**Background**

Small professional kitchens, bakeries and serious home cooks need a bench-top planetary stand mixer. It has to knead, mix and whip in its own bowl, and drive the mincers and slicers that they already own from an outlet at the front. It stands on a worktop among flour, steam and spills, and is used daily. We expect to sell 4,000 a year. It is a premium product: long life and easy cleaning matter more than the lowest cost.

**Goals**

- Removable bowl of at least 4.5 litres to the brim, which mixing can't work loose.
- Knead 2 kg of stiff dough for 15 minutes, with 7 Nm at the tool.
- Variable tool speed, up to at least 350 rpm.
- The dough tool passes within 5 mm of the bowl without touching it.
- 15 Nm at the accessory outlet.
- At most 25 N to open the machine for access to tool and bowl.

**Constraints**

- Closed, with loose accessories off: at most 520 mm long, 270 mm wide and 450 mm high, to stand under a wall cabinet.
- At most 23 kg, for one person to lift.
- 115 V, 60 Hz, through a detachable cord with an IEC 60320 C13 connector.
- Existing accessories have a 22 mm shank, a tang for a slot 8 mm wide and 8 mm deep that starts 31.5 mm inside the mouth, and a pin for a 5 mm notch at the bottom of the mouth. They turn anticlockwise, seen from the front.
- Hands must be kept from the turning tool, yet ingredients must go in while it runs. Whatever keeps them out bears an upward push of 100 N, and so does the tool.
- Opening the machine stops the tool. It must not restart by itself after opening or a power cut.
- Spilt liquid must not reach live parts. Surfaces near food must withstand washing.

## Design

## What the dough and the mincer ask

The tool needs 7 Nm and at least 350 rpm, the outlet 15 Nm at a mincer's pace. One motor has to serve both, so I put the outlet on the slow shaft that carries the tool round the bowl.

The tool spins against its orbit. With a fixed ring of 68 teeth and a planet of 20, it makes 68/20 − 1 = 2.4 turns per orbit. So 7 Nm at the tool asks 7 × 2.4 = 16.8 Nm of the main shaft, a little more than the outlet does. Everything up to the main shaft has to be sized for 17 Nm there.

## Standing under a 450 mm cabinet

| Choice | Taken | Alternative | Why it loses |
|---|---|---|---|
| Access | head tilts back 45° | bowl sinks on a slide | to pass under a fitted hook the bowl must sink about 165 mm, which makes the machine about 565 mm high |
| Motor | upright in the rear column, 13 mm ahead of the hinge axis | lying in the arm | 3.7 kg moved 72 mm forward, close behind the gearbox, adds 2.6 Nm, or 8 N at the nose: 27 N against a limit of 25 |
| Supply | transformer in the base, 48 V brushless motor | mains motor in the head | mains leads would flex in a hinge that gets wet |
| Head's weight | tension spring | none | about 37 N at the nose |

The transformer costs 4.7 kg, which the mass limit allows.

## From 3,000 rpm to whisk and mincer

A ribbed belt spans the 164 mm from motor to pinion. With pulleys of 20 and 90 mm its ratio at the pitch line is 4.125. A pinion of 17 teeth drives a wheel of 67, so the main shaft turns at 1/16.3 of motor speed. The motor's limit of 3,000 rpm gives 443 rpm at the tool; the controller holds it to 400. The motor's 1.4 Nm gives 1.4 × 16.3 / 2.4 = 9.5 Nm at the tool before losses, and 22.8 Nm at the outlet.

The spur gears are module 1.5. The orbit radius is 1.5 × (68 − 20) / 2 = 36 mm. The hook reaches about 64 mm from its own axis, so it sweeps to about 100 mm where the bowl's inside radius is about 105. Lower down it passes the wall at 3.6 mm.

For the outlet, a pair of equal mitre gears of module 2 turns a horizontal shaft. At 15 Nm and a mean radius of 17 mm their teeth carry 880 N. Two opposite keys tie each gear to its shaft.

## A hinge that locks from the speed knob

Two plastic bearings, 82 mm across, turn in aluminium rings on the base. Their size leaves room for the knob's cross shaft through the middle and three screws round it. The V behind the hinge is open and closes as the head tilts, which can crush fingers. A folding bellows must close it yet let the motor's cooling air in, with the faces, which meet at 45°, cut back for its folds round a stop; its drag on opening has to be tested.

The spring pulls with about 93 N when the head is down, 66 mm from the hinge axis: 6.1 Nm, half of the head's moment. The nose, 333 mm out, then lifts with 19 N.

A sprung bolt drops 5.5 mm into a notch in the base, one for closed and one for open. A push of 100 N up on the hook, 340 mm from the hinge, leaves about 28 Nm after weight and spring, or 470 N on the tongue. Its 5° flank draws the head on to its stop and takes up wear. Under that push the flank lifts the bolt with 470 × tan 5° = 41 N, far more than its spring presses, so friction has to hold it: 0.1 gives 47 N on the flank alone. A flank of 10° would take up twice the wear, but lift with 470 × tan 10° = 83 N, and grease could let that go.

The same knob sets speed and frees the head, so the head can't be released at speed. It turns 170° one way for speed and 20° the other way for release. In those 20° a finger on the cam lifts the bolt 9.3 mm. A leaf spring and a ramp on the cam are there to keep a brushed knob from starting the motor; the force that it takes has to be measured.

## Bowl, hands and filling

The bowl's foot is a rounded triangle. It drops between three shouldered bolts, and a clockwise twist brings rising slots under their heads. The tool also spins clockwise, so its drag should tighten the bowl, though its orbit runs the other way.

Two rings of 6 mm rod hang round the tool on three posts at the rear. A loose chute rests between them for filling. The clear gap between the rings is 30 mm, which the chute needs.

## Water and electricity

What runs into the hinge leaves by one slot, is kept off the control board by a shield, and drains through the bottom. A relay holds itself in, and pulls in only with the head down and the knob at neutral. The motor's drivers are fed through it, so a raised head or a power cut stops the motor whatever the controller does.

## Pieces, materials and processes at 4,000 a year

| Pieces | Material | Process | What it asks of the shape |
|---|---|---|---|
| Base, housing, lid, carrier, gear cover | aluminium A380 | die casting, then machining | walls of 3 to 3.5 mm, draft, stock on seats |
| Hub | aluminium 6061 | forged, turned | draft, a round to grip |
| Hinge rings, large pulley | aluminium 6061 | turned | plain steps |
| Main shaft, ring gear | 42CrMo4 | turned; keyseats or teeth cut | room for the tools to run out |
| Pinion shaft, wheel, planet | 16MnCr5 | turned, toothed, case-hardened | 17 teeth or more |
| Mitre gears | 16MnCr5 | moulded from metal powder | thin, even sections, straight pull |
| Tool shaft, hub shaft | stainless 420 | turned | seats in one chucking |
| Bowl | stainless 304 | pressed from a disc | open profile |
| Guard, hook | stainless 304 | bent rod, welded, polished | coped ends, straights between bends |
| Chute | stainless 304 | laser-cut, folded | holes clear of bends |
| Motor and lock brackets | steel S235 | laser-cut, folded | bend radius of one thickness |
| Tilt bearings; cam; knobs; bottom cover | PBT-GF30; acetal; PC; ABS V0 | injection moulding | even walls, draft |
| Springs, detent leaf | spring steel | coiled; cut and formed | generous radii |

Bought: motor, transformer, rectifier, belt, ball bearings, bushes, seal, switches, potentiometer, inlet, keys, pins, circlips and screws.

## Order of assembly

1. Weld the bowl, hook and guard.
2. Build the carrier with its tool shaft, seal and planet.
3. Fit ring gear, carrier, wheel and gear cover to the housing, then the guard and lock unit.
4. Add the hinge rings with their bearings, cross shaft and knobs.
5. Fit the motor, tension the belt and close the lid.
6. Fit the bowl's bolts and the mains inlet to the base, lower the head on to it, screw its rings on from below and hook in the spring.
7. Fit the drip shield, wire and earth the electrics on their chassis, screw it in from below, then add the bottom cover and feet.

## Check against the brief

| Target | Verdict |
|---|---|
| Bowl 4.5 litres, stays locked | volume met: 5.0 litres from its profile; the lock, which drag should tighten, to be tested |
| 7 Nm at the tool | met by the motor: 9.5 Nm before losses, about 8.4 after; the belt's life on its 20 mm pulley to be tested |
| 2 kg of dough for 15 minutes | to be tested, for heat above all |
| 350 rpm | met: 400 |
| Knead, mix and whip | missed: only the dough hook is designed so far; a beater and a whisk must be shaped to the bowl, on the hook's bayonet |
| Hook within 5 mm of the bowl | 3.6 mm as drawn; to be tested on pressed bowls |
| 15 Nm at the outlet, existing accessories | met by the motor: 22.8 Nm before losses; bore, slot and notch as given, but a 22 mm shank needs play in a 22 mm bore, so the fit must be toleranced and tried on existing accessories |
| 25 N to open | 19 N before friction, shield, bellows and the thicker guard ring, which have only 6 N between them, the ring taking 0.7; the balance spring must be strengthened to carry the shield, and the whole tested |
| 520 × 270 × 450 mm closed | met: 462 × 241 × 401 |
| 23 kg | met as drawn: 20.5 kg estimated; all that the model still lacks has 2.5 kg between it, so the whole must be weighed |
| 115 V supply, C13 cord | met: C14 inlet; 600 VA / 115 V = 5.2 A, fused at 6.3 A |
| Hands kept out | missed: fingers, and a slim flat hand, pass the 30 mm gap; a closed shield must fill the guard from head to bowl, with the chute as the only opening, covered over and so narrow and long that by ISO 13857 no hand reaches the tool, and a switch in the relay's circuit that stops the tool while the chute is off: fixed, it would make the machine over 300 mm wide. The shield makes the nose heavier |
| 100 N on guard and tool | missed: the upper ring is estimated at 189 MPa against a yield of 205, which leaves too little in hand; it must be of 8 mm rod, for 189 × (6/8)³ = 80 MPa, and the gap between the rings and the chute's notches must be worked out with it, so that the chute still lifts off; the lock holds by friction, so it must be tested greased |
| Stops on opening, no restart | provided for by the relay circuit; to be tested. With its drivers cut nothing brakes the motor, so the tool's run-on must be timed, and a brake added if it still turns as the head opens |
| Spills, washing | to be tested |
| Long life in daily use | not shown: wear of the mitre gears under 880 N, the bushes and the hinge's bearings must be worked out, then proved in an endurance run |
| Cost | not costed; five die-cast pieces make the tooling heavy for this volume |

Other trade-offs, of which I accept the first two; the last two stay open:

- Open, the head stands about 560 mm high and reaches some 75 mm behind the base, so the mixer must be drawn out from under a cabinet.
- There is no mains switch; neutral cuts the motor, but the transformer stays live.
- The gap round the carrier has no seal, so flour can reach the gears, and their grease the bowl. It needs a seal, and the grease must be food-grade.
- The motor on its bracket is estimated to resonate near 60 Hz, not far above its 45 Hz at the tool's 400 rpm. The bracket must be stiffened and the resonance measured.

The model below doesn't have the shield, its covered chute and switch, the stronger spring, the bellows, the thicker ring, the carrier's seal or the stiffer bracket yet, and can't be released without them. It has no beater or whisk either; these may follow, but before the first sale.

design.py (build123d, millimetres) builds the pieces and their assembly, and ends with product, the parts list, where each made piece names the folder of its shop programs. Its other words: bodies: what moves as one, the first standing still; joins: how the copies of a body hold; joints: a tree, each at 0 in the pose drawn; stops: copies that meet at the end of a range; couples: gears, screws, belts and cables; followers: pushed along until they touch; springs: their two ends; cables: drawn only; order: each copy with the way it comes from, and how far; show: about six seconds of the product at work; bends: pressed aside as the other moves; yearly: how many are made in a year; spec: the ratings, loads, sizes and flows of such a product; turn: leaves its place by turning; lead: screwed in along its way. Part 1 of 3:

FILE: design.py
"""Tilt-head planetary stand mixer, 5 litres. The bowl's axis is x = y = 0; the nose points to -y."""
from collections import namedtuple
from functools import cache
from math import acos, copysign, cos, degrees, hypot, radians, sin, sqrt, tan

from build123d import *


# Outer form
PIVOT_Y, PIVOT_Z, TILT = 240, 163, 45
BASE_Z, REAR_Y, LEAN, SLOPE = 6, 341, 10, 22
UNDER_Z, SEAM_Z, SEAM_GAP, TOP_Z = 297, 317, 0.6, 401
HEAD_W, NOSE_Y, CROWN, CREASE_Y, COLUMN_Y = 154, -93, 11, 137, 151
CORNER_R, EDGE_R = 5, 4
WALL, BASE_WALL, HOUSING_WALL, LIP_H = 3, 3.3, 3.5, 3
FLOOR_Z, PLATE_D, PLATE_T = 21, 120, 2
PLATE_Z = FLOOR_Z - 2.5
BOLT_R, BOLT_ANGLES = 53, (90, 210, 330)
FEET = [(s * x, y) for x, y in ((86, -44), (50, 331)) for s in (1, -1)]
BOTTOM_SCREWS = [(104, 80), (-104, 80), (0, 331)]
# Hinge and lock, about the pivot
RING_R, RING_BORE, RING_W, TROUGH_R, CHEEK_X = 57, 82, 11.5, 55.5, 67.5
RING_X, RING_SCREW_U, RING_PAD_Z = CHEEK_X + 0.5, 9, 100
BEARING_SCREW_R, BEARING_FLOOR, SPINDLE_D, SPINDLE_H = 27, 4, 16, 10
SHAFT_D, SHAFT_FLAT, SHAFT_L, CLIP_X = 10, 3.5, 188, CHEEK_X + SPINDLE_H + 0.6
LOCK_T, TONGUE_W, TONGUE_TIP, LOCK_LIFT, GUIDE_TOP, NOTCH_W = 5, 14, -62.5, 9.5, -42, 14.5
WEDGE, WEDGE_L, TAKE_UP = 5, 8, 3  # the tongue is a wedge, and may sink so much further to take up play and wear
LIFT_PIN, LOCK_SHOULDER, LOCK_TOP, LOCK_FOOT, LOCK_X = (32, 5), 12, 37, -40, -23.3
LOCK_SCREWS = [(-44, PIVOT_Y + u) for u in (-22, 22)]
CAM_R, CAM_LOW, CAM_SLEEVE, SWITCH_Z, NEUTRAL_STROKE, HEAD_STROKE = 16.5, 14.5, 14, 18, 3, 4
DETENT_R, DETENT_RISE, LEAF_X, LEAF_W, LEAF_T, LEAF_BEND, LEAF_SCREWS = 13.2, 3, -11.5, 12, 0.8, 4, (-3, 7)
SWITCH_HOLES, POT_HOLES, POT_EAR = [(u, SWITCH_Z + 7.5) for u in (-2.25, 7.25)], [(-20, 0), (20, 0)], 3
SPRING_X, ANCHOR_L, EYE_R = 55, 14, 2
HEAD_ANCHOR, BASE_ANCHOR = (SPRING_X, PIVOT_Y + 35, 116), (SPRING_X, 142, 92)
# Knobs
KNOB_D, KNOB_X, KNOB_LEAN, RELEASE, SPEED = 113, 80.5, 12, 20, 170
KNOB_FLOOR, CAP_D, CAP_T = 18.5, 48.5, 1
PEG_R, PEG_D = 43, 5
# Drive
MODULE, PINION_T, WHEEL_T, PLANET_T, RING_T, BACKLASH = 1.5, 17, 67, 20, 68, 0.12
MITRE_MODULE, MITRE_T, MITRE_TOE, MITRE_CORE, MITRE_BACK, MITRE_L, MITRE_HUB = 2, 20, 14, 19, 22.6, 29, 25
PINION_Y, ORBIT = MODULE * (PINION_T + WHEEL_T) / 2, MODULE * (RING_T - PLANET_T) / 2
SEAT_D = 27.98  # 28 N7, for bearings 6001 and 6902
GEAR_W, RING_GEAR_D, GEAR_SCREW_R, PLATFORM_Z, ROOF_Z = 10, 130, 60.5, 314, 364
RING_TOP = UNDER_Z + GEAR_W
TOWER_Z, TOWER_D, TOP_SEAT_D, SNOUT_DEPTH, GEAR_FLANGE_R = 327, 24, 24, 36, GEAR_SCREW_R + 5.5
PINION_BEARINGS, TOOL_BEARINGS, TOP_BEARING = (331, 352), (267, 285), 373
MOTOR_Y, MOTOR_Z, MOTOR_D, MOTOR_L, MOTOR_PCD = 227, 350, 90, 130, 66
BELT_Z, RIBS, RIB_PITCH, SMALL_D, LARGE_D = 371, 4, 2.34, 20, 90  # belt section PJ
BRACKET_T, BRACKET_W, BRACKET_FLANGE, BRACKET_ENDS = 3, 112, 14, (116, 262)
BRACKET_SCREWS = [(x, y) for x in (-41, 41) for y in (125, 158)]
VENT_W, VENT_H, VENT_PITCH, VENTS = 4, 30, 10, 10
LID_BOLTS, LID_BOSS_Z, LID_BOLT_Z = [(x, 105) for x in (-54, 54)], 375, 371
# Hub, carrier, tool, guard
HUB_Z, HUB_D, HUB_Y, HUB_SCREW_Y, PLATE_W, NOSE_LEAN = 343, 47, -118, -100, 54, 11
HUB_BORE, SPIGOT_D, SNOUT_Y, BUSH_Y, HUB_FIX_Y = 22, 33, -77, -72, -49
HUB_END_Y, COVER_D, COVER_T, COVER_PIVOT = -MITRE_L - 2, 36, 1, 15
COVER_PIN_D, COVER_PIN_L = 2, 8
CARRIER_Z, CARRIER_R, CARRIER_PIN_Z, MAIN_SHAFT_Z, CARRIER_TOP = 260, 69, 298.5, 267, 304
CARRIER_PIN_D = 4.5  # it goes in just over the carrier's rim
TOP_SEAT_Z = TOP_BEARING + 6.3
TOOL_Z, BAYONET_Z, SOCKET_Z, SOCKET_D, SOCKET_L, TWIST, TWIST_RISE = 224, 245, 199, 31, 56, 48, 3
ROD, POST_D, UPPER_R, UPPER_Z, LOWER_R, LOWER_Z = 6, 8, 93, 266, 105.5, 232
STRUT_ANGLES, POST_ANGLES = (225, 315), (45, 90, 135)
REAR_STRUT_ANGLES, COPE_D, COPE = (45, 135), 6.1, 1.5  # the rear struts are as thick as the posts
HOOK_D, HOOK_BEND, HOOK_END = 12, 20, 2
HOOK_PATH = [(9, 0, 13), (66, -3, -23), (23, 57, -58), (-44, 33, -92), (-28, -20, -124), (4, -9, -154), (18, 9, -128)]  # below the rim
# Bowl and chute
BOWL_Z, BOWL_D, BOWL_T = 31.5, 240.5, 1
FOOT_Z, FOOT_T, LOBE_OFFSET, LOBE_R, FOOT_H, FOOT_RAKE = PLATE_Z + PLATE_T, 2, 18, 30, 18.7, 0.21
SLOT_Z, SLOT_H, SLOT_ENDS, SLOT_RAMP, BOWL_TURN, BOWL_FREE = 9.8, 8.4, (-50, 6), 4, 8, 76
CENTRING_R = LOBE_OFFSET / 2 + LOBE_R - FOOT_T - 0.7
CHUTE_T, CHUTE_L, CHUTE_W, CHUTE_VEE, CHUTE_SLOPE, CHUTE_TURN, CHUTE_REST, CHUTE_LIFT = 1, 114, (45, 74), 7, 21, -7, 33, 10
# Electrics
CHASSIS_Z, CHASSIS_T, STANDOFF_H, BOARD_Y, BOARD_SIZE = 13, 3, 10, 291, (148, 62)
CHASSIS_SCREWS = [(s * x, y) for x, y in ((98.5, 135), (81, 292)) for s in (1, -1)]
BOARD_HOLES = [(x, y) for x in (-70, 70) for y in (-27, 27)]
BOARD_PLUGS = {"plus": (67, -16), "minus": (67, -5), "U": (-37, 15.5), "V": (-18, 15.5), "W": (1, 15.5), "sensors": (-46, -26), "knob": (-29, -26), "neutral": (-16, -26), "head": (-4, -26)}
TRANSFORMER, TRANSFORMER_D, TRANSFORMER_H, RECTIFIER, HEAD_SWITCH = (-22, 190), 135, 70, (70, 140), (15, PIVOT_Y, PIVOT_Z - 42)
TIE_Z = 70  # the harness is free above its tie, and sways there as the head tilts
HARNESS, HARNESS_R, TIE_SCREW, TROUGH_HOLE = (34, PIVOT_Y + 4, TIE_Z), 7, (16, PIVOT_Y + 13, TIE_Z), (34, PIVOT_Y + 18)
SHIELD_AT, SHIELD_W, SHIELD_T, SHIELD_BEND, SHIELD_FALL = (46, 304, 88), 50, 1, 2, 15
BASE_EARTH, HEAD_EARTH, INLET_Z = (-45, 306, 104), (58, 131, 311), 100

X, Y, Z, SIDES = Vector(1, 0, 0), Vector(0, 1, 0), Vector(0, 0, 1), (1, -1)
PIVOT = Vector(0, PIVOT_Y, PIVOT_Z)
SIDE = Plane(PIVOT, x_dir=Y, z_dir=X)
CUT, KEEP, ON_FLOOR = Mode.SUBTRACT, Mode.INTERSECT, (Align.CENTER, Align.CENTER, Align.MIN)
PITCH = {2: 0.4, 3: 0.5, 4: 0.7, 5: 0.8, 6: 1, 8: 1.25}
Drilled = namedtuple("Drilled", "at along d depth kind", defaults=["plain"])  # kind: plain, tap or ream


def tand(angle):
    return tan(radians(angle))


def polar(r, angle):
    return r * cos(radians(angle)), r * sin(radians(angle))


def rear_y(z):
    return REAR_Y - (z - BASE_Z) * tand(LEAN)


def slope_z(y):
    return 130 - (194 - y) * tand(SLOPE)


def facing(at, way):
    return Plane(at, z_dir=way).location


def outline(points, corner=0, at=None):
    """A face through points; (a, b, r) is reached by an arc, clockwise if r > 0. corner rounds the corners listed in at, or all."""
    with BuildSketch() as sketch:
        with BuildLine():
            for a, b in zip(points, points[1:] + points[:1]):
                RadiusArc(a[:2], b[:2], b[2]) if len(b) > 2 else Line(a[:2], b[:2])
        make_face()
        if corner:
            fillet([sketch.vertices().sort_by_distance((*points[i][:2], 0))[0] for i in at or range(len(points))], corner)
    return sketch.face()


def mirrored(half):
    """The points of a right half, followed by those of the left half."""
    return half + [(-a[0], a[1], *b[2:]) for a, b in zip(half[::-1], [()] + half[:0:-1])]


def turned(points):
    return Solid.revolve(Plane.XZ * outline(points), 360, Axis.Z)


def boss(root, tip, d, draft=1.5):
    """A drafted boss or core pin, d across at its tip."""
    way = Vector(tip) - Vector(root)
    return Solid.make_cone(d / 2 + way.length * tand(draft), d / 2, way.length, Plane(root, z_dir=way))


def rib(x, y, z0, z1, dx, dy, draft=1.5):
    """A drafted block that rises or hangs from z0, dx by dy at z1."""
    more = 2 * abs(z1 - z0) * tand(draft)
    return Solid.make_loft([Pos(x, y, z) * Wire.make_rect(dx + m, dy + m) for z, m in ((z0, more), (z1, 0))], True)


def rim(faces):
    """The edges round a patch of faces."""
    edges = [e for f in faces for e in f.edges()]
    return [e for e in edges if edges.count(e) == 1]


def stepped(steps, bore=0, edge=0.5):
    """The half section of a shaft from z = 0, given as (diameter, up to z), with its ends chamfered."""
    points = [p for (_, z0), (d, z1) in zip([(0, 0)] + steps, steps) for p in ((d / 2, z0), (d / 2, z1))]
    (r0, _), (r1, top) = points[0], points[-1]
    return [(bore / 2, 0), (r0 - edge, 0), (r0, edge), *points[1:-1], (r1, top - edge), (r1 - edge, top), (bore / 2, top)]


def fold(plane, a, b, angle, radius, t):
    """The bend that starts on the line a to b of a sheet, and the plane of the flange beyond it."""
    a, b = plane.from_local_coords(a), plane.from_local_coords(b)
    start = Plane(a, x_dir=b - a, z_dir=plane.z_dir)
    hinge = Axis(a + start.z_dir * (radius + t if angle > 0 else -radius), (b - a) * (1 if angle > 0 else -1))
    section = Face(Wire.make_polygon([a, b, b + start.z_dir * t, a + start.z_dir * t]))
    return Solid.revolve(section, abs(angle), hinge), Plane(Face.make_rect(1, 1, start).rotate(hinge, abs(angle)).center(), x_dir=b - a, z_dir=start.z_dir.rotate(Axis((0, 0, 0), hinge.direction), abs(angle)))


def folded(plane, panels, radius, t, angles=(90, -90)):
    """A strip of three panels and the two bends between them."""
    with BuildPart() as bracket:
        for panel, angle in zip(panels, (*angles, 0)):
            extrude(plane * panel, t, dir=plane.z_dir)
            if angle:
                x, y, _ = panel.bounding_box().max
                bend, plane = fold(plane, (-x, y), (x, y), angle, radius, t)
                plane = plane.shift_origin(plane.origin + plane.x_dir * x)
                add(bend)
    return bracket.part


def panel(width, length, corner=0, at=None, holes=(), d=0):
    with BuildSketch() as sketch:
        add(outline(mirrored([(width / 2, 0), (width / 2, length)]), corner, at))
        if holes:
            with Locations(holes):
                Circle(d / 2, mode=CUT)
    return sketch.face()


def pilot(hole):
    """Diameter and depth of the drill that goes first."""
    under, deeper = (PITCH[hole.d], 2.5 * PITCH[hole.d]) if hole.kind == "tap" else (0.2, 0.5) if hole.kind == "ream" else (0, 0)
    return round(hole.d - under, 2), round(hole.depth + deeper, 2)


def drilled(holes):
    """What drill, tap and reamer take away."""
    out = []
    for h in holes:
        d, deep = pilot(h)
        step = [(h.d / 2, h.depth), (d / 2, h.depth)] * (h.kind != "plain")
        out.append(facing(h.at, h.along) * turned([(0, -2), (h.d / 2, -2), *step, (d / 2, deep), (0, deep + 0.3 * d)]))
    return out


# ---------------------------------------------------------------- base
INLET = Plane((0, rear_y(INLET_Z), INLET_Z), x_dir=X, z_dir=(0, 1, tand(LEAN)))
RING_SCREWS = [(s * (RING_X + RING_W / 2), PIVOT_Y + u) for s in (1, -1) for u in (-RING_SCREW_U, RING_SCREW_U)]
SHIELD_SCREWS = [Vector(SHIELD_AT) + (x, -7, 0) for x in (-15, 15)]
INLET_SCREWS = [INLET.from_local_coords((x, 0, 0)) for x in (-18, 18)]
BASE_HOLES = [
    *[Drilled((*p, BASE_Z), Z, 4, 9, "tap") for p in FEET + BOTTOM_SCREWS],
    *[Drilled((*p, CHASSIS_Z + CHASSIS_T), Z, 4, 8.5, "tap") for p in CHASSIS_SCREWS],
    *[Drilled((*polar(BOLT_R, a), PLATE_Z), -Z, 6, 12.5, "tap") for a in BOLT_ANGLES],
    *[Drilled((*p, RING_PAD_Z), Z, 5.5, 10) for p in RING_SCREWS],
    *[Drilled(p, Z, 3, 7, "tap") for p in (*SHIELD_SCREWS, TIE_SCREW)],
    *[Drilled(p, -INLET.z_dir, 3, 5, "tap") for p in INLET_SCREWS],
    Drilled(BASE_ANCHOR, Z, 6, 10.5, "tap"), Drilled(BASE_EARTH, Z, 4, 9.5, "tap")]


def base_plan(inset, top=False):
    z, front, middle, rear, nose = (160, 84.5, 91, 71, -84) if top else (BASE_Z, 103, 111, 82, -89)
    with BuildSketch() as plan:
        with BuildLine():
            corner, tail = (front - inset, nose + 29 + 0.6 * inset), (rear - inset, rear_y(z) - inset)
            side = ThreePointArc(corner, (middle - inset, 70), tail)
            mirror(side, Plane.YZ)
            ThreePointArc(corner, (0, nose + inset), (-corner[0], corner[1]))
            Line(tail, (-tail[0], tail[1]))
        make_face()
        fillet(plan.vertices(), CORNER_R + 1 - min(inset, WALL))
    return Pos(Z=z) * plan.face()


def recess(more):
    """The hollow that the bowl stands in."""
    with BuildPart() as hollow:
        for z, front, rear, back, nose in ((FLOOR_Z - more, 89, 70, 86, -78), (115, 104, 72, 137, -100)):
            half = [(front + more, nose + 26 - more), (rear + more, back + more, -900)]
            points = mirrored(half)
            add(Pos(Z=z) * outline([(*points[0], -170), *points[1:]], 20 + more))
        loft(ruled=True)
        fillet(hollow.faces().sort_by(Axis.Z)[0].edges(), 10 + more)
    return hollow.part


@cache
def base_body(inset=0):
    """The base as a solid, or the room inside a wall of that thickness."""
    drop = inset / cos(radians(SLOPE))
    ridge = (18, slope_z(PIVOT_Y + 18) - PIVOT_Z)
    with BuildPart() as body:
        loft([base_plan(inset), base_plan(inset, top=True)], ruled=True)
        wedge = [(-340, -200), (120, -200), (120, -120 * tand(TILT / 2) - drop), (ridge[0], -ridge[0] * tand(TILT / 2) - drop), (-340, slope_z(PIVOT_Y - 340) - PIVOT_Z - drop)]
        extrude(SIDE * outline(wedge, 40, at=[3]), 130, both=True, mode=KEEP)
        fillet(rim([f for f in body.faces() if f.normal_at().Z > 0.8]), EDGE_R - 0.75 * inset)
        add(recess(inset), mode=CUT)
        if not inset:
            fillet([e for f in body.faces() for w in f.inner_wires() for e in w.edges()], 3)
        add(Pos(Z=-inset) * turned([(0, PLATE_Z), (PLATE_D / 2 + 0.5 + inset / 2, PLATE_Z), (PLATE_D / 2 + 5.5 + inset / 2, FLOOR_Z + 0.5), (0, FLOOR_Z + 0.5)]), mode=CUT)
        r = CENTRING_R - inset  # a spigot centres the bowl's foot
        add(Pos(Z=-inset) * turned([(0, PLATE_Z), (r, PLATE_Z), (r - 0.1, FOOT_Z + 2), (r - 2, FOOT_Z + 4.5), (0, FOOT_Z + 4.5)]))
        extrude(SIDE * Face(Wire.make_circle(RING_R + inset * 7 / 6)), 130, both=True, mode=CUT)
    return body.part


def inlet_window():
    """For an IEC 60320 C14 inlet with fuse drawer."""
    return Pos(0, rear_y(INLET_Z) - 7, INLET_Z) * Rot(X=90) * rib(0, 0, -45, 0, 27.6, 32.4, 1)


def open_notch():
    """Takes the lock bolt when the head is up; its rear wall lies flat against the tongue."""
    a, b = (Vector(NOTCH_W / 2, -r).rotate(Axis.Z, -TILT) for r in (RING_R - 4, RING_R + 7))
    notch = Solid.extrude(SIDE.offset(-6) * outline([(a.X, a.Y), (a.X, -20), (-51.5, -20), (-51, b.Y), (b.X, b.Y)]), 12 * X)
    return notch & rib(0, PIVOT_Y - 42, PIVOT_Z - 19, PIVOT_Z - 52, LOCK_T + 1.5, 30)


NOTCH_FLOOR = TONGUE_TIP - TAKE_UP - 0.5


def closed_notch():
    """The tongue wedges on its front wall. It drains sideways into the slot, past the ramp that opens the head switch."""
    w, top = TONGUE_W / 2, 5 - RING_R
    rear = [(w + 0.6, NOTCH_FLOOR), (w + 1.2, top)]
    wedge = [(-w - 0.015 + (TONGUE_TIP + WEDGE_L - v) * tand(WEDGE), v) for v in (top, NOTCH_FLOOR)]
    ramp = [(-13, top), (-13, -54.4), (2.2, -61.5), (2.4, NOTCH_FLOOR)]
    gutter = Solid.extrude(SIDE.offset(-6) * outline(wedge + rear), 14 * X) + Solid.extrude(SIDE.offset(8) * outline(ramp + rear), 17 * X)
    return gutter & rib(13, PIVOT_Y, PIVOT_Z + top + 1, PIVOT_Z + NOTCH_FLOOR - 1, 33, 40, 2)


def hinge_slot():
    """For the spring anchor and the harness."""
    with BuildPart() as slot:
        with BuildSketch(Plane.XY.offset(90)):
            with Locations((45, PIVOT_Y + 6)):
                RectangleRounded(41, 77, 6)
        extrude(amount=55, taper=-2)
    return slot.part


@cache
def base_casting():
    with BuildPart() as bosses:
        for z, places in ((BASE_Z, FEET + BOTTOM_SCREWS), (CHASSIS_Z + CHASSIS_T, CHASSIS_SCREWS)):
            add([rib(x, y + 4, 140, z, 8, 16, 0.6) if y > 300 else rib(x + copysign(4, x), y, 140, z, 16, 8, 0.6) for x, y in places if y > 0])
        add([boss((*p, 70), (*p, BASE_Z), 9, 1) for p in FEET[:2]])
        add([boss((*polar(BOLT_R, a), PLATE_Z), (*polar(BOLT_R, a), 8.5), 12) for a in BOLT_ANGLES])
        add([rib(x, PIVOT_Y, 112, RING_PAD_Z, 12, 30) for x, _ in RING_SCREWS[::2]])
        add([boss((*tuple(p)[:2], 145), p, d) for p, d in [(BASE_ANCHOR, 12), (BASE_EARTH, 9)] + [(p, 7) for p in (*SHIELD_SCREWS, TIE_SCREW)]])
        floor = PIVOT_Z + NOTCH_FLOOR - BASE_WALL  # of the two notches and the gutter
        add([rib(x, PIVOT_Y + u, 130, z, dx, dy) for x, u, z, dx, dy in ((2, 0.5, floor, 18, 21), (17, 5, floor, 15, 11), (17, -4, floor + 5, 15, 10), (0, -44, 109, 13, 20))])
        add(base_body(BASE_WALL / 2), mode=KEEP)
    with BuildPart() as base:
        add(base_body())
        add(base_body(BASE_WALL), mode=CUT)
        add(bosses.part)
        add([boss(h.at, Vector(h.at) + 9 * h.along, 3.6, 2) for h in BASE_HOLES if h.d == 6], mode=CUT)
        add([closed_notch(), open_notch()], mode=CUT)  # for the lock bolt
        add([hinge_slot(), inlet_window()], mode=CUT)
    return base.part


def make_base():
    with BuildPart() as base:
        add(base_casting())
        add(drilled(BASE_HOLES), mode=CUT)
    return base.part


# ---------------------------------------------------------------- housing and lid
GEAR_SCREWS = [polar(GEAR_SCREW_R, a) for a in (45, 135, 225, 315)]
DOWELS, DOWEL_SLOT = [(x, 0) for x in (-GEAR_SCREW_R, GEAR_SCREW_R)], (5, 4)  # the gear cover has a hole for the first, and a slot for the second
DECK_Z = UNDER_Z + HOUSING_WALL
PEG_ANGLE = 270 + KNOB_LEAN + (RELEASE - SPEED) / 2
BEARING_SCREWS = [polar(BEARING_SCREW_R, PEG_ANGLE + a) for a in (0, 120, 240)]
SWITCH_SCREWS = [Vector(HEAD_SWITCH) + u * Y for u in (-14, 14)]

HOUSING_HOLES = [
    *[Drilled((*p, MOTOR_Z), -Z, 4, 10, "tap") for p in BRACKET_SCREWS],
    *[Drilled(p, -Z, 3, 7, "tap") for p in SWITCH_SCREWS], Drilled((*HEAD_SWITCH[:2], PIVOT_Z - TROUGH_R), Z, 5.5, 5),
    *[Drilled((*polar(UPPER_R, a), UNDER_Z), Z, 5.5, 5) for a in POST_ANGLES],
    *[Drilled((*p, LID_BOSS_Z), -Z, 5.5, 6) for p in LID_BOLTS],
    *[Drilled(PIVOT + (s * CHEEK_X, *p), -s * X, 5, 10.5, "tap") for s in (1, -1) for p in BEARING_SCREWS],
    *[Drilled(PIVOT + s * CHEEK_X * X, -s * X, SPINDLE_D, 10, "ream") for s in (1, -1)],
    Drilled(HEAD_ANCHOR, Z, 6, 18, "tap"), Drilled(HEAD_EARTH, -Z, 4, 9.2, "tap")]

def head_plan(z, side=0, nose=0, inset=0):
    """Crowned nose, parallel sides, a soft crease and a tapering tail; side and nose say how far these lean in."""
    w, front, rear = HEAD_W / 2 - side - inset, NOSE_Y + nose + inset, rear_y(z) - inset
    blend, turn, tail = 450, radians(2), 4500
    x, y = w - blend * (1 - cos(turn)), CREASE_Y + blend * sin(turn)
    end = x - tail * cos(turn) + sqrt(tail**2 - (rear - y + tail * sin(turn)) ** 2)
    points = mirrored([(w, front + CROWN), (w, CREASE_Y), (x, y, -blend), (end, rear, -tail)])
    points[0] += (-(w * w / CROWN + CROWN) / 2,)
    return Pos(Z=z) * outline(points, CORNER_R - inset, at=[0, 3, 4, 7])


@cache
def housing_body(inset=0):
    """The housing as a solid, or the room inside a wall of that thickness."""
    drop, r, under = SEAM_Z - 100, TROUGH_R - inset, UNDER_Z - PIVOT_Z + inset
    front = lambda w: COLUMN_Y - PIVOT_Y + (UNDER_Z - PIVOT_Z - w) * tand(LEAN) + inset
    floor = lambda u: slope_z(PIVOT_Y + u) - PIVOT_Z + 1.08 * inset
    toe = front(floor(-60))
    heel = 44.4 * tand(TILT / 2)
    behind = [(46.4 - inset, 160)] if inset else [(44.4, heel), (90, 90 * tand(TILT / 2))]
    with BuildSketch() as profile:
        add(outline([(-350, 160), (-350, under), (front(under), under), (toe, floor(toe)), (-30, floor(-30)), (90, -20), (90, 160)], 9 + inset, at=[2]))
        Circle(r)
        add(outline([(43.2 - inset, -60), *behind, (100, behind[-1][1]), (100, -60)]), mode=CUT)
    with BuildPart() as body:
        loft([head_plan(SEAM_Z, inset=inset), head_plan(100, drop * tand(0.7), drop * tand(24), inset)], ruled=True)
        extrude(SIDE * profile.face(), 90, both=True, mode=KEEP)
        under_arm = [f for f in body.faces() if f.center().Z > 150 and f.center().Y > 0 and f.normal_at().Z < -0.15 and f.normal_at().Y <= 0]
        fillet([e for e in rim(under_arm) if e.center().Z > 150], EDGE_R - 0.75 * inset)
    return body.part


def cheek_pad(x, r, side):
    """A pad inside the column's side wall, round above and open below."""
    face = outline([(-r - 1.5, -70), (r + 1.5, -70), (r, 1), (-r, 1, -r - 0.01)])
    return Solid.extrude(Pos(PIVOT + side * x * X) * Rot(0, side, 0) * (Plane.YZ * face), side * 15 * X)


def cheek_recess(side):
    return boss(PIVOT + side * 110 * X, PIVOT + side * CHEEK_X * X, 2 * RING_R + 1.5, 2)


def vents(y, z):
    """A row of upright air slots through a rear wall, from y outward."""
    with BuildPart() as slots:
        with BuildSketch(Plane((0, y, z), x_dir=X, z_dir=Y)):
            with GridLocations(VENT_PITCH, 1, VENTS, 1):
                SlotOverall(VENT_H, VENT_W, rotation=90)
        extrude(amount=16, taper=-2)
    return slots.part


AIR_IN, AIR_OUT = (PIVOT_Y + 37, PIVOT_Z - 3), (272, 348)  # the motor's fan draws air from under the heel, and blows it out at the back of the lid


def gear_plan(r, tail):
    with BuildSketch() as plan:
        Circle(r)
        with Locations((0, PINION_Y)):
            Circle(tail)
    return plan.face()


@cache
def housing_casting():
    top, pocket_z = PLATFORM_Z + 0.5, PIVOT_Z + 122
    with BuildPart() as inside:
        add([cheek_pad(CHEEK_X - 3.5, RING_R + 4.5, s) for s in (1, -1)])
        add([cheek_pad(CHEEK_X - 7.2, BEARING_SCREW_R + 6, s) for s in (1, -1)])
        add([boss((*p, 100), (*p, PIVOT_Z + LOCK_FOOT), 10) for p in LOCK_SCREWS])
        add(rib(0, PIVOT_Y, 100, PIVOT_Z + GUIDE_TOP, LOCK_T + 8, TONGUE_W + 9))
        add([boss((*tuple(p)[:2], 100), p, 7) for p in SWITCH_SCREWS] + [rib(*p, 170, MOTOR_Z, 8, 8, 0.55) for p in BRACKET_SCREWS])
        add(housing_body(HOUSING_WALL / 2) + block(110, 80, SEAM_Z - 5, MOTOR_Z + 1, y=COLUMN_Y), mode=KEEP)
    with BuildPart() as housing:
        add(housing_body())
        for inset, draft, mode in ((2.2, 0.1, Mode.ADD), (HOUSING_WALL, -0.15, CUT)):  # lip
            loft([head_plan(SEAM_Z, inset=inset), Pos(Z=LIP_H) * head_plan(SEAM_Z, inset=inset + draft)], ruled=True, mode=mode)
        extrude(Pos(0, NOSE_Y, SEAM_Z) * Face.make_rect(PLATE_W + 3, 20), LIP_H, mode=CUT)
        add(housing_body(HOUSING_WALL), mode=CUT)
        add(inside.part)
        # the hub's plate runs on below the seam as a shallow shield
        shield = Solid.extrude(Plane((0, -80, SEAM_Z), x_dir=X, z_dir=-Y) * Face(Wire.make_ellipse(PLATE_W / 2, 14)), -20 * Y)
        add((shield & Pos(Y=-1.3) * housing_body()) - housing_body(HOUSING_WALL / 2))
        # gear platform, bosses and recesses
        add(boss((0, 0, DECK_Z - 1), (0, 0, top), RING_GEAR_D + 7))
        add(boss((0, PINION_Y, DECK_Z - 1), (0, PINION_Y, top), 42))
        add((boss((0, PINION_Y, top), (0, PINION_Y, DECK_Z), 32, 3) - boss((0, 0, DECK_Z - 1), (0, 0, top), RING_GEAR_D + 7)), mode=CUT)
        add(boss((*HEAD_EARTH[:2], DECK_Z - 1), HEAD_EARTH, 8.5))
        add([boss((*p, DECK_Z - 1), (*p, LID_BOSS_Z), 15.5, 1) for p in LID_BOLTS])
        add([boss((*p, UNDER_Z), (*p, LID_BOLT_Z), 10, 1.1) for p in LID_BOLTS], mode=CUT)
        r = RING_GEAR_D / 2
        add(turned([(0, UNDER_Z), (r - 0.2, UNDER_Z), (r - 0.6, RING_TOP - 0.4), (54.5, RING_TOP - 0.4), (54, 310.5), (18.6, 310.5), (18.2, 304.5), (0, 304.5)]), mode=CUT)
        add(boss((0, 0, top), (0, 0, RING_TOP + 0.4), 27, 2), mode=CUT)
        add(boss((*HEAD_ANCHOR[:2], 125), HEAD_ANCHOR, 12) + boss((*HEAD_ANCHOR[:2], 124), (*HEAD_ANCHOR[:2], 130), 12))
        add(boss(HEAD_ANCHOR, Vector(HEAD_ANCHOR) + 12 * Z, 3.6, 2), mode=CUT)
        add([boss((*p, PIVOT_Z + LOCK_FOOT), (*p, PIVOT_Z + LOCK_FOOT - 8), 3.5) for p in LOCK_SCREWS], mode=CUT)
        add(rib(0, PIVOT_Y - 0.1, 105, PIVOT_Z + GUIDE_TOP, LOCK_T + 0.7, TONGUE_W + 0.3, 0.7), mode=CUT)
        add([cheek_recess(s) for s in (1, -1)] + [vents(*AIR_IN)], mode=CUT)
        with BuildSketch(Plane.XY.offset(100)):
            with Locations(TROUGH_HOLE):
                RectangleRounded(18, 26, 6)
        extrude(amount=25, mode=CUT)
        fillet([e for e in housing.edges(Select.LAST) if e.bounding_box().diagonal < 27 and e.length > 5], 1.5)  # the harness bends round these edges
        # the pocket between the leaning rear wall and the upright apron
        for z, y, w in ((PIVOT_Z + 10, 44.3, 61), (pocket_z, 46.2, 60)):
            back = rear_y(z) - WALL
            add(Pos(0, (PIVOT_Y + y + back) / 2, z) * Face(Wire.make_rect(2 * w, back - PIVOT_Y - y)))
        loft(ruled=True, mode=CUT)
    return housing.part


def make_housing():
    with BuildPart() as housing:
        add(housing_casting())
        with Locations((0, 0, PLATFORM_Z)):
            extrude(Pos(Z=PLATFORM_Z) * gear_plan(69.5, 22), 2, mode=CUT)
            CounterBoreHole(12.25, SEAT_D / 2, 7, 12)
            with Locations(GEAR_SCREWS):
                Hole(2.25, 8)
            with Locations(DOWELS):
                Hole(2, 8)
        with Locations((0, 0, UNDER_Z)):
            add(turned([(50, 0), (RING_GEAR_D / 2, 0), (RING_GEAR_D / 2, GEAR_W), (50, GEAR_W)]), mode=CUT)
        add(drilled(HOUSING_HOLES), mode=CUT)
    return housing.part


LID_PULL = 0.3  # the bolts draw the lid down on its rim, not on its bosses
LID_HOLES = [Drilled((*p, LID_BOSS_Z + LID_PULL), Z, 5, 10, "tap") for p in LID_BOLTS]


@cache
def lid_body(inset=0):
    low = SEAM_Z + SEAM_GAP
    with BuildPart() as body:
        loft([head_plan(z, side, (z - SEAM_Z) * tand(NOSE_LEAN), inset) for z, side in ((low, 0), (360, 3.5), (405, 11))])
        with BuildSketch(Plane.YZ):
            with BuildLine():
                roof = ThreePointArc((-100, TOP_Z - 11 - inset), (55, TOP_Z - inset), (300, TOP_Z - 28 - inset))
                Polyline(roof @ 1, (300, 300), (-100, 300), roof @ 0)
            make_face()
        extrude(amount=90, both=True, mode=KEEP)
        fillet(body.faces().sort_by(Axis.Z)[-1].edges(), EDGE_R - inset * 0.9)
    return body.part


def arch(r, down):
    return outline([(-r - 0.4, -down), (r + 0.4, -down), (r, 0.8), (-r, 0.8, -r - 0.01)])


def lid_window():
    return Solid.extrude(Plane((0, -70, HUB_Z), x_dir=X, z_dir=-Y) * arch(PLATE_W / 2 + 0.4, 30), -30 * Y)


@cache
def lid_casting():
    with BuildPart() as bosses:
        for x, y in LID_BOLTS:
            add([boss((x, y, 405), (x, y, LID_BOSS_Z + LID_PULL), 10), rib(x * 1.2, y, 405, LID_BOSS_Z + 2, 18, 2.2)])
        add(lid_body(WALL / 2), mode=KEEP)
    with BuildPart() as lid:
        add(lid_body())
        add(lid_body(WALL), mode=CUT)
        extrude(head_plan(SEAM_Z, inset=1.6), LIP_H, mode=CUT)
        add(bosses.part)
        add([lid_window(), vents(*AIR_OUT)], mode=CUT)
    return lid.part


def make_lid():
    with BuildPart() as lid:
        add(lid_casting())
        add(drilled(LID_HOLES), mode=CUT)
    return lid.part


# ---------------------------------------------------------------- drive
def tooth_flank(teeth, radii, backlash, module=MODULE):
    """(radius, half angle of the tooth) along an involute of 20 degrees."""
    pitch = module * teeth / 2
    involute = lambda r: degrees(tan(a := acos(min(pitch * cos(radians(20)) / r, 1))) - a)
    return [(r, 90 / teeth - degrees(backlash / 2 / pitch) + involute(pitch) - involute(r)) for r in radii]


def gear_flank(teeth, inner=False):
    pitch = MODULE * teeth / 2
    if inner:
        return tooth_flank(teeth, [pitch + MODULE * k for k in (-0.9, -0.3, 0.3, 0.8, 1.25)], -BACKLASH)
    (root, half), *flank = tooth_flank(teeth, [pitch + MODULE * k for k in (-1.25, -0.95, -0.5, 0, 0.5, 1)], BACKLASH)
    return [(root, flank[0][1] + degrees(0.35 / root)), *flank]


def gear_face(teeth, inner=False):
    flank = gear_flank(teeth, inner)
    with BuildSketch() as gear:
        with BuildLine():
            for k in range(teeth):
                up, down = ([polar(r, 360 * k / teeth + s * half) for r, half in flank] for s in (-1, 1))
                for side in (up, down):
                    Line(side[:2])
                    Spline(side[1:])
                Line(up[-1], down[-1])
                Line(down[0], polar(flank[0][0], 360 * (k + 1) / teeth - flank[0][1]))
        make_face()
    return gear.face()


# Parallel keys DIN 6885: (width, length, shaft, middle's height, depth in the shaft, depth in the hub)
MITRE_KEY, PLANET_KEY, PULLEY_KEY = (5, 14, 15, HUB_Z - (MITRE_TOE + MITRE_L) / 2, 3, 2.3), (4, 12, 12, 299.5, 2.5, 1.8), (3, 8, 10, 364.8, 1.8, 1.4)
PINION_Z, PULLEY_Z, MOTOR_PULLEY_Z = PLATFORM_Z + 0.5, PINION_BEARINGS[1] + 8, MOTOR_Z + 6
PRESS = 0.03


def above(z0, steps):
    return [(d, round(z - z0, 2)) for d, z in steps]


def tip_d(teeth):
    return MODULE * (teeth + 2)


PINION_SHAFT = stepped(above(PINION_Z, [(tip_d(PINION_T), 326), (16, PINION_BEARINGS[0]), (12, PULLEY_Z - 0.2), (9.98, 369.5), (6.2, 372), (8, 383)]))
MITRE_TOP, HUB_SHAFT_Y, TANG_W, TANG_DEPTH = HUB_Z - MITRE_TOE, 2.5 - MITRE_TOE, 8, 8
MAIN_SHAFT = stepped(above(MAIN_SHAFT_Z, [(15 + PRESS, 304), (19, RING_TOP), (15, MITRE_TOP), (14.3, MITRE_TOP + 1.1), (15, MITRE_TOP + 2.6), (14, TOP_BEARING), (12, TOP_BEARING + 6.5)]))
TOOL_SHAFT = stepped(above(TOOL_Z, [(14.94, 259), (15, TOOL_BEARINGS[0] + 7), (18, TOOL_BEARINGS[1]), (15, 291.8), (11.98, RING_TOP), (11.5, 308.1), (11.98, 309.6)]))
HUB_SHAFT = stepped([(14.96, 1.4), (14.3, 2.5), (14.96, 62.8), (HUB_BORE - 1, 75)])
WHEEL_Z, WHEEL_BORE, WHEEL_RIM = PLATFORM_Z + 1, MITRE_HUB - 0.03, 44  # pressed and pinned on the hub of the driving mitre gear, and dished under the driven one
WHEEL_WEB = round(HUB_Z - MITRE_BACK - WHEEL_Z, 1)
WHEEL = stepped([(tip_d(WHEEL_T), GEAR_W)], WHEEL_BORE, 0.3)[:-1] + [(WHEEL_RIM, GEAR_W), (WHEEL_RIM, WHEEL_WEB), (WHEEL_BORE / 2, WHEEL_WEB)]
PLANET = stepped([(19, 5), (tip_d(PLANET_T), 5 + GEAR_W)], 12, 0.3)
RING_GEAR = stepped([(RING_GEAR_D - 0.15, GEAR_W)], 2 * gear_flank(RING_T, True)[0][0])
SPACER = stepped([(16, PINION_BEARINGS[1] - PINION_BEARINGS[0] - 8)], 12.2, 0.3)
OUTER_SPACER = stepped([(27.9, TOOL_BEARINGS[1] - TOOL_BEARINGS[0] - 7)], 24.4, 0.3)  # the tool's bearings are pressed home by their outer rings
LARGE_PULLEY = stepped([(16.5, 1), (22, 5), (LARGE_D, 17)], 10, 0.3)[:-1] + [(38, 17), (38, 10), (5, 10)]
SMALL_PULLEY = stepped([(24, 9), (SMALL_D, 21)], 10, 0.3)
RIB_PLACES, RIB_DEPTH, RIB_TIP = [(k - (RIBS - 1) / 2) * RIB_PITCH for k in range(RIBS)], 2, 0.5
MAIN_HOLES = [Drilled((8, 0, CARRIER_PIN_Z - MAIN_SHAFT_Z), -X, CARRIER_PIN_D, 17)]
TOOL_HOLES = [Drilled((0, -7.5, BAYONET_Z - TOOL_Z), Y, 6, 16, "ream")]
WHEEL_PINS = [(0, s * (MITRE_HUB / 2 + 3)) for s in SIDES]
WHEEL_HOLES = [Drilled((*p, 0), Z, 3, 7) for p in WHEEL_PINS]
HUB_KEY_AT = HUB_Z - MITRE_KEY[3] + HUB_SHAFT_Y
RING_GEAR_HOLES = [Drilled((*p, GEAR_W), -Z, 4, 12, "tap") for p in GEAR_SCREWS]
SMALL_PULLEY_HOLES = [Drilled((12, 0, 4.5), -X, 4, 9, "tap")]


def make_key(key):
    width, length, shaft, _, depth, _ = key
    with BuildPart() as part:
        with BuildSketch(Plane.YZ.offset(shaft / 2 - depth)):
            SlotOverall(length, width, rotation=90)
        extrude(amount=width)
    return part.part


def mitre_keys(z):
    """Each mitre gear has two keys, opposite each other."""
    return [Pos(Z=z) * Rot(Z=a) * make_key(MITRE_KEY) for a in (0, 180)]


def keyway(key):
    width, _, shaft, _, _, depth = key
    return Solid.make_box(shaft / 2 + depth, width, 40, Plane((0, -width / 2, -1)))


def rib_section(r, z):
    flare = RIB_TIP / 2 + RIB_DEPTH * tand(20)
    return [p for v in RIB_PLACES for p in ((r, z + v - flare), (r - RIB_DEPTH, z + v - RIB_TIP / 2), (r - RIB_DEPTH, z + v + RIB_TIP / 2), (r, z + v + flare))]


def belt_section(r, z):
    ribs = rib_section(r, z)
    return ribs + [(r + 1.3, ribs[-1][1]), (r + 1.3, ribs[0][1])]


def make_turned(section, holes=(), *cuts):
    with BuildPart() as part:
        revolve(Plane.XZ * outline(section), Axis.Z)
        if holes or cuts:
            add([*drilled(holes), *cuts], mode=CUT)
    return part.part


def make_toothed(section, teeth, z0, z1, *cuts):
    with BuildPart() as gear:
        revolve(Plane.XZ * outline(section), Axis.Z)
        with BuildSketch(Plane.XY.offset(z0)):
            Circle(tip_d(teeth) / 2 + 1)
            add(gear_face(teeth), mode=CUT)
        extrude(amount=z1 - z0, mode=CUT)
        if cuts:
            add(cuts, mode=CUT)
    return gear.part


def make_pinion_shaft():
    return make_toothed(PINION_SHAFT, PINION_T, 0, 326 - PINION_Z, Pos(Z=PULLEY_KEY[3] - PINION_Z) * make_key(PULLEY_KEY))


def make_gear_wheel():
    return make_toothed(WHEEL, WHEEL_T, 0, GEAR_W, *drilled(WHEEL_HOLES))


def make_planet_gear():
    return make_toothed(PLANET, PLANET_T, 5, 5 + GEAR_W, keyway(PLANET_KEY))


def make_ring_gear():
    return make_turned(RING_GEAR, RING_GEAR_HOLES, Solid.extrude(gear_face(RING_T, inner=True), GEAR_W * Z))


def make_main_shaft():
    return make_turned(MAIN_SHAFT, MAIN_HOLES, *mitre_keys(MITRE_KEY[3] - MAIN_SHAFT_Z))


def make_tool_shaft():
    return make_turned(TOOL_SHAFT, TOOL_HOLES, Pos(Z=PLANET_KEY[3] - TOOL_Z) * make_key(PLANET_KEY))


def make_hub_shaft():
    return make_turned(HUB_SHAFT, (), *mitre_keys(HUB_KEY_AT), Solid.make_box(30, TANG_W, TANG_DEPTH, Plane((-15, -TANG_W / 2, HUB_SHAFT[-1][1] - TANG_DEPTH))))


def make_spacer():
    return make_turned(SPACER)


def make_outer_spacer():
    return make_turned(OUTER_SPACER)


def make_large_pulley():
    return make_turned(LARGE_PULLEY, (), keyway(PULLEY_KEY), turned(belt_section(LARGE_D / 2, BELT_Z - PULLEY_Z)))


def make_small_pulley():
    return make_turned(SMALL_PULLEY, SMALL_PULLEY_HOLES, turned(belt_section(SMALL_D / 2, BELT_Z - MOTOR_PULLEY_Z)))


def mitre_blank():
    """A straight mitre gear with its apex at the origin."""
    pitch, virtual = MITRE_MODULE * MITRE_T / 2, MITRE_T * sqrt(2)
    flank = tooth_flank(virtual, [pitch * sqrt(2) + MITRE_MODULE * k for k in (-1.25, 0, 1.15)], 2 * BACKLASH, MITRE_MODULE)
    with BuildPart() as gap:
        for z in (MITRE_TOE - 2, MITRE_L):
            left, right = ([polar(z * r / (2 * pitch * sqrt(2) - r), s * (180 / MITRE_T - half * sqrt(2))) for r, half in flank] for s in (1, -1))
            with BuildSketch(Plane.XY.offset(z)):
                with BuildLine():
                    ThreePointArc(left)
                    Line(left[2], right[2])
                    ThreePointArc(right[::-1])
                    Line(right[0], left[0])
                make_face()
        loft(ruled=True)
    with BuildPart() as gear:
        hub = [(MITRE_HUB / 2 + 0.25, MITRE_BACK), (MITRE_HUB / 2 + 0.15, MITRE_L - 0.8), (10.9, MITRE_L - 0.8), (10.8, MITRE_L)]
        revolve(Plane.XZ * outline([(7.25, MITRE_CORE), (7.3, MITRE_TOE), (16.1, MITRE_TOE), (21.2, 18.4), (21.3, MITRE_BACK), *hub, (7.35, MITRE_L)]), Axis.Z)
        add([Rot(Z=a) * keyway(MITRE_KEY) for a in (0, 180)], mode=CUT)
        add(boss((0, 0, MITRE_TOE), (0, 0, MITRE_CORE), 21, 1) - rib(0, 0, MITRE_CORE, MITRE_TOE, 30, 9, 1), mode=CUT)  # cored out beside the keyways
        with BuildSketch(Plane.XY.offset(MITRE_BACK)):  # the hub centres the wheel; its pins only drive, in radial slots
            with Locations(WHEEL_PINS):
                SlotOverall(3.5, 3.1, rotation=90)
        extrude(amount=2.8, dir=-Z, taper=0.5, mode=CUT)
        chamfer(gear.edges(Select.LAST).group_by(Axis.Z)[0], 0.4)
        with PolarLocations(0, MITRE_T, 180 / MITRE_T):
            add(gap.part, mode=CUT)
    return gear.part


def make_mitre_gear():
    with BuildPart() as gear:
        add(mitre_blank())
        Hole(MITRE_KEY[2] / 2)
        add(Pos(Z=MITRE_BACK) * make_ring(MITRE_HUB, MITRE_HUB + 2, MITRE_L), mode=CUT)
    return gear.part


# Internal circlips DIN 472, 28 x 1.2, in grooves 29.4 x 1.3
CLIP_GROOVE, CLIP_W = 29.4, 1.3
COVER_HOLES = [Drilled((0, HUB_FIX_Y, ROOF_Z), -Z, 5.5, 7)]
CARRIER_HOLES = [Drilled((13, 0, CARRIER_PIN_Z), -X, CARRIER_PIN_D, 27)]


def bearing_seat(z0, groove, z1):
    r, deep = SEAT_D / 2, CLIP_GROOVE / 2
    return [(r, z0), (r, groove), (deep, groove), (deep, groove + CLIP_W), (r, groove + CLIP_W), (r, z1)]

@cache
def gear_cover_casting():
    low, inner = PLATFORM_Z - 0.5, ROOF_Z - WALL
    with BuildPart() as cover:
        add([boss((0, 0, low), (0, 0, ROOF_Z), 110, 1.2), boss((0, PINION_Y, low), (0, PINION_Y, ROOF_Z), 36, 1.2)])
        add(boss((0, 0, low), (0, 0, PLATFORM_Z + 4), 2 * GEAR_FLANGE_R) - Solid.make_box(46, 30, 10, Plane((-23, -75, low - 1))))
        add([boss((0, 0, inner), (0, 0, TOP_SEAT_Z + WALL + 1), 30, 1.2), boss((0, -45, HUB_Z), (0, SNOUT_Y - 0.5, HUB_Z), 39.5, 1.2)])
        add(boss((0, -45, HUB_Z), (0, SNOUT_Y - 0.5, HUB_Z), SPIGOT_D - 1, -1.2) - boss((0, 0, low), (0, 0, ROOF_Z), 110, 1.2), mode=CUT)
        add(boss((0, 0, low), (0, 0, inner), 104.2, 1.2) + boss((0, PINION_Y, low), (0, PINION_Y, TOWER_Z + 0.5), 31, 2), mode=CUT)
        add(boss((0, -10, inner), (0, -10, ROOF_Z + 4.5), 42, 2))  # a dome over the driven mitre gear
        add(boss((0, -10, inner - 1), (0, -10, ROOF_Z + 1.5), 36, 3), mode=CUT)
        add([boss((0, PINION_Y, inner), (0, PINION_Y, TOWER_Z + 0.5), 34.4, 1.2), rib(0, HUB_FIX_Y + 0.5, inner + 1, HUB_Z + SPIGOT_D / 2 - 0.7, 12, 11)])
        add([boss((0, PINION_Y, TOWER_Z), (0, PINION_Y, PULLEY_Z - 0.4), 26, 1.2), boss((0, 0, inner - 1), (0, 0, TOP_SEAT_Z - 0.4), TOP_SEAT_D - 1.4)], mode=CUT)
    return cover.part


def make_gear_cover():
    with BuildPart() as cover:
        add(gear_cover_casting())
        split(bisect_by=Plane.XY.offset(PLATFORM_Z))
        split(bisect_by=Plane((0, SNOUT_Y, 0), z_dir=Y))
        clip, seat, r = PINION_BEARINGS[0], TOP_SEAT_Z, TOP_SEAT_D / 2
        add(Pos(Y=PINION_Y) * turned([(0, TOWER_Z), *bearing_seat(TOWER_Z, clip - CLIP_W, PULLEY_Z), (TOWER_D / 2, PULLEY_Z), (TOWER_D / 2, ROOF_Z + 2), (0, ROOF_Z + 2)]), mode=CUT)
        add(turned([(0, ROOF_Z - 4), (r, ROOF_Z - 4), (r, seat), (r - 2, seat), (r - 2, seat + 1), (0, seat + 1)]), mode=CUT)
        add(Solid.make_cylinder(SPIGOT_D / 2, SNOUT_DEPTH, Plane((0, SNOUT_Y, HUB_Z), z_dir=Y)), mode=CUT)
        add(drilled(COVER_HOLES + [Drilled((*p, PLATFORM_Z), Z, d, 5) for d, places in ((4.5, GEAR_SCREWS), (4, DOWELS[:1])) for p in places]), mode=CUT)
        with BuildSketch(Plane.XY.offset(PLATFORM_Z)):
            with Locations(DOWELS[1]):
                SlotOverall(*DOWEL_SLOT)
        extrude(amount=5, mode=CUT)
    return cover.part


@cache
def carrier_body(inset=0):
    top = UNDER_Z - 1
    with BuildPart() as body:
        for z, y, r in ((CARRIER_Z + inset, -20, 40 - inset * 0.9), (top - 2.5 + inset * 0.6, 0, CARRIER_R - inset), (top, 0, CARRIER_R + 0.1 - inset)):
            with BuildSketch(Plane.XY.offset(z)):
                with Locations((0, y)):
                    Circle(r)
        loft(ruled=True)
        fillet(body.faces().sort_by(Axis.Z)[0].edges(), 4.5 - inset)
    return body.part


@cache
def carrier_casting():
    with BuildPart() as bosses:
        add([boss((0, 0, CARRIER_Z), (0, 0, CARRIER_TOP + 0.5), 25, 1), boss((0, -ORBIT, CARRIER_Z), (0, -ORBIT, 295.5), 35, 1)])
        add([rib(0, -16, CARRIER_Z, 292, 3, 12), rib(0, -60, CARRIER_Z, 290, 6, 20), rib(0, 40, CARRIER_Z, 293, 2.5, 60), rib(0, 0, CARRIER_Z, 293, 140, 2.5)])
        add(carrier_body(WALL / 2) + Solid.make_cylinder(20, 20, Plane.XY.offset(290)), mode=KEEP)
    with BuildPart() as carrier:
        add(carrier_body())
        add(carrier_body(WALL), mode=CUT)
        add(bosses.part)
        add([boss((0, 0, CARRIER_TOP + 1), (0, 0, MAIN_SHAFT_Z - 1), 13, 1), boss((0, -ORBIT, 296), (0, -ORBIT, TOOL_BEARINGS[0] + 0.4), 26.4, 1), boss((0, -ORBIT, 268), (0, -ORBIT, CARRIER_Z + 2.4), 23)], mode=CUT)
    return carrier.part


def make_carrier():
    with BuildPart() as carrier:
        add(carrier_casting())
        split(bisect_by=Plane.XY.offset(CARRIER_TOP), keep=Keep.BOTTOM)
        add(Solid.make_cylinder(7.5, 40, Plane.XY.offset(MAIN_SHAFT_Z - 0.5)), mode=CUT)
        low, clip = TOOL_BEARINGS[0], TOOL_BEARINGS[1] + 7
        add(Pos(Y=-ORBIT) * turned([(0, CARRIER_Z), (12, CARRIER_Z), (12, low), *bearing_seat(low, clip, 296), (0, 296)]), mode=CUT)
        add(drilled(CARRIER_HOLES), mode=CUT)
    return carrier.part


BRACKET_Y = sum(BRACKET_ENDS) / 2
BRACKET_PLANE = Plane((-BRACKET_W / 2, BRACKET_Y, MOTOR_Z - BRACKET_T - BRACKET_FLANGE), x_dir=Y, z_dir=X)
MOTOR_SCREWS = [polar(MOTOR_PCD / 2, a) for a in (45, 135, 225, 315)]


def motor_panels():
    length, middle = BRACKET_ENDS[1] - BRACKET_ENDS[0], BRACKET_W / 2 - 2 * BRACKET_T
    with BuildSketch() as web:
        add(panel(length, 2 * middle))
        with Locations([(y - BRACKET_Y, middle + x) for x, y in BRACKET_SCREWS]):
            SlotCenterToCenter(8, 4.5, mode=CUT)  # to tension the belt
        with Locations((MOTOR_Y - BRACKET_Y, middle)):
            Circle(18.2, mode=CUT)
            with Locations(MOTOR_SCREWS):
                Circle(2.75, mode=CUT)
    return panel(length, BRACKET_FLANGE, 4, [0, 3]), web.face(), panel(length, BRACKET_FLANGE, 4, [1, 2])


def make_motor_bracket():
    """A channel, on four posts of the housing."""
    return folded(BRACKET_PLANE, motor_panels(), BRACKET_T, BRACKET_T, (90, 90))


# ---------------------------------------------------------------- hub
HUB_L, SPIGOT_L, HUB_FLOOR = HUB_END_Y - HUB_Y, HUB_END_Y - SNOUT_Y, HUB_END_Y - BUSH_Y
HUB_FACE = HUB_END_Y - NOSE_Y - (HUB_Z - SEAM_Z) * tand(NOSE_LEAN) + 0.5
HUB_BACK = Plane((0, 0, HUB_FACE - 4), x_dir=X, z_dir=(0, tand(NOSE_LEAN), 1))
HUB_HOLES = [Drilled((HUB_D / 2, 0, HUB_END_Y - HUB_SCREW_Y), -X, 6, 15, "tap"), Drilled((0, SPIGOT_D / 2, HUB_END_Y - HUB_FIX_Y), -Y, 5, 10.5, "tap"),
             Drilled((0, COVER_PIVOT, HUB_L), -Z, COVER_PIN_D, COVER_PIN_L)]
THUMB_X, THUMB_D, THUMB_HEAD, FLUTES, BUSH_D, BUSH_L = 12.1, 21, 19.5, 40, 19, 16
THUMB_SCREW = stepped([(6, 13.5), (4.5, 15.5), (13, THUMB_HEAD), (THUMB_D, 28)])


def hub_forging():
    with BuildPart() as hub:
        loft([Pos(Z=z) * (HUB_BACK * arch(PLATE_W / 2 - z / 18, 25.6 - z / 18)) for z in (0, 4)], ruled=True)
        add(boss((0, 0, HUB_FACE - 8), (0, 0, HUB_L + 1), HUB_D - 1).split(HUB_BACK.offset(1)))
        add(boss((0, 0, HUB_FACE), (0, 0, -1), SPIGOT_D + 2).split(HUB_BACK.offset(1), Keep.BOTTOM))
        add(rib(0, -18, HUB_L + 1, HUB_L - 5, 5, 20, 3), mode=CUT)  # for the accessory's pin
    return hub.part


def make_hub():
    with BuildPart() as hub:
        add(hub_forging())
        add(turned([(BUSH_D / 2, 0), (SPIGOT_D / 2 - 0.52, 0), (SPIGOT_D / 2 - 0.02, 0.5), (SPIGOT_D / 2 - 0.02, SPIGOT_L), (50, SPIGOT_L), (50, HUB_L), (HUB_BORE / 2, HUB_L), (HUB_BORE / 2, HUB_FLOOR), (BUSH_D / 2, HUB_FLOOR)]), mode=KEEP)
        add(drilled(HUB_HOLES), mode=CUT)
    return hub.part


def make_hub_cover():
    with BuildPart() as cover:
        Cylinder(COVER_D / 2, COVER_T, align=ON_FLOOR)
        with Locations((0, COVER_PIVOT)):
            Hole(COVER_PIN_D / 2 + 0.1)
    return cover.part


def make_thumb_screw():
    with BuildPart() as screw:
        revolve(Plane.XZ * outline(THUMB_SCREW), Axis.Z)
        with BuildSketch(Plane.XY.offset(THUMB_HEAD)):
            with PolarLocations(THUMB_D / 2 + 0.2, FLUTES):
                Rectangle(0.85, 0.85, rotation=45)
        extrude(amount=9, mode=CUT)
    return screw.part


# ---------------------------------------------------------------- hinge, knobs and lock
HINGE_RING = stepped([(2 * RING_R, RING_W)], RING_BORE)
HINGE_RING_HOLES = [Drilled((u, -sqrt(RING_R**2 - u * u), RING_W / 2), Y, 5, 10.6, "tap") for u in (-RING_SCREW_U, RING_SCREW_U)]
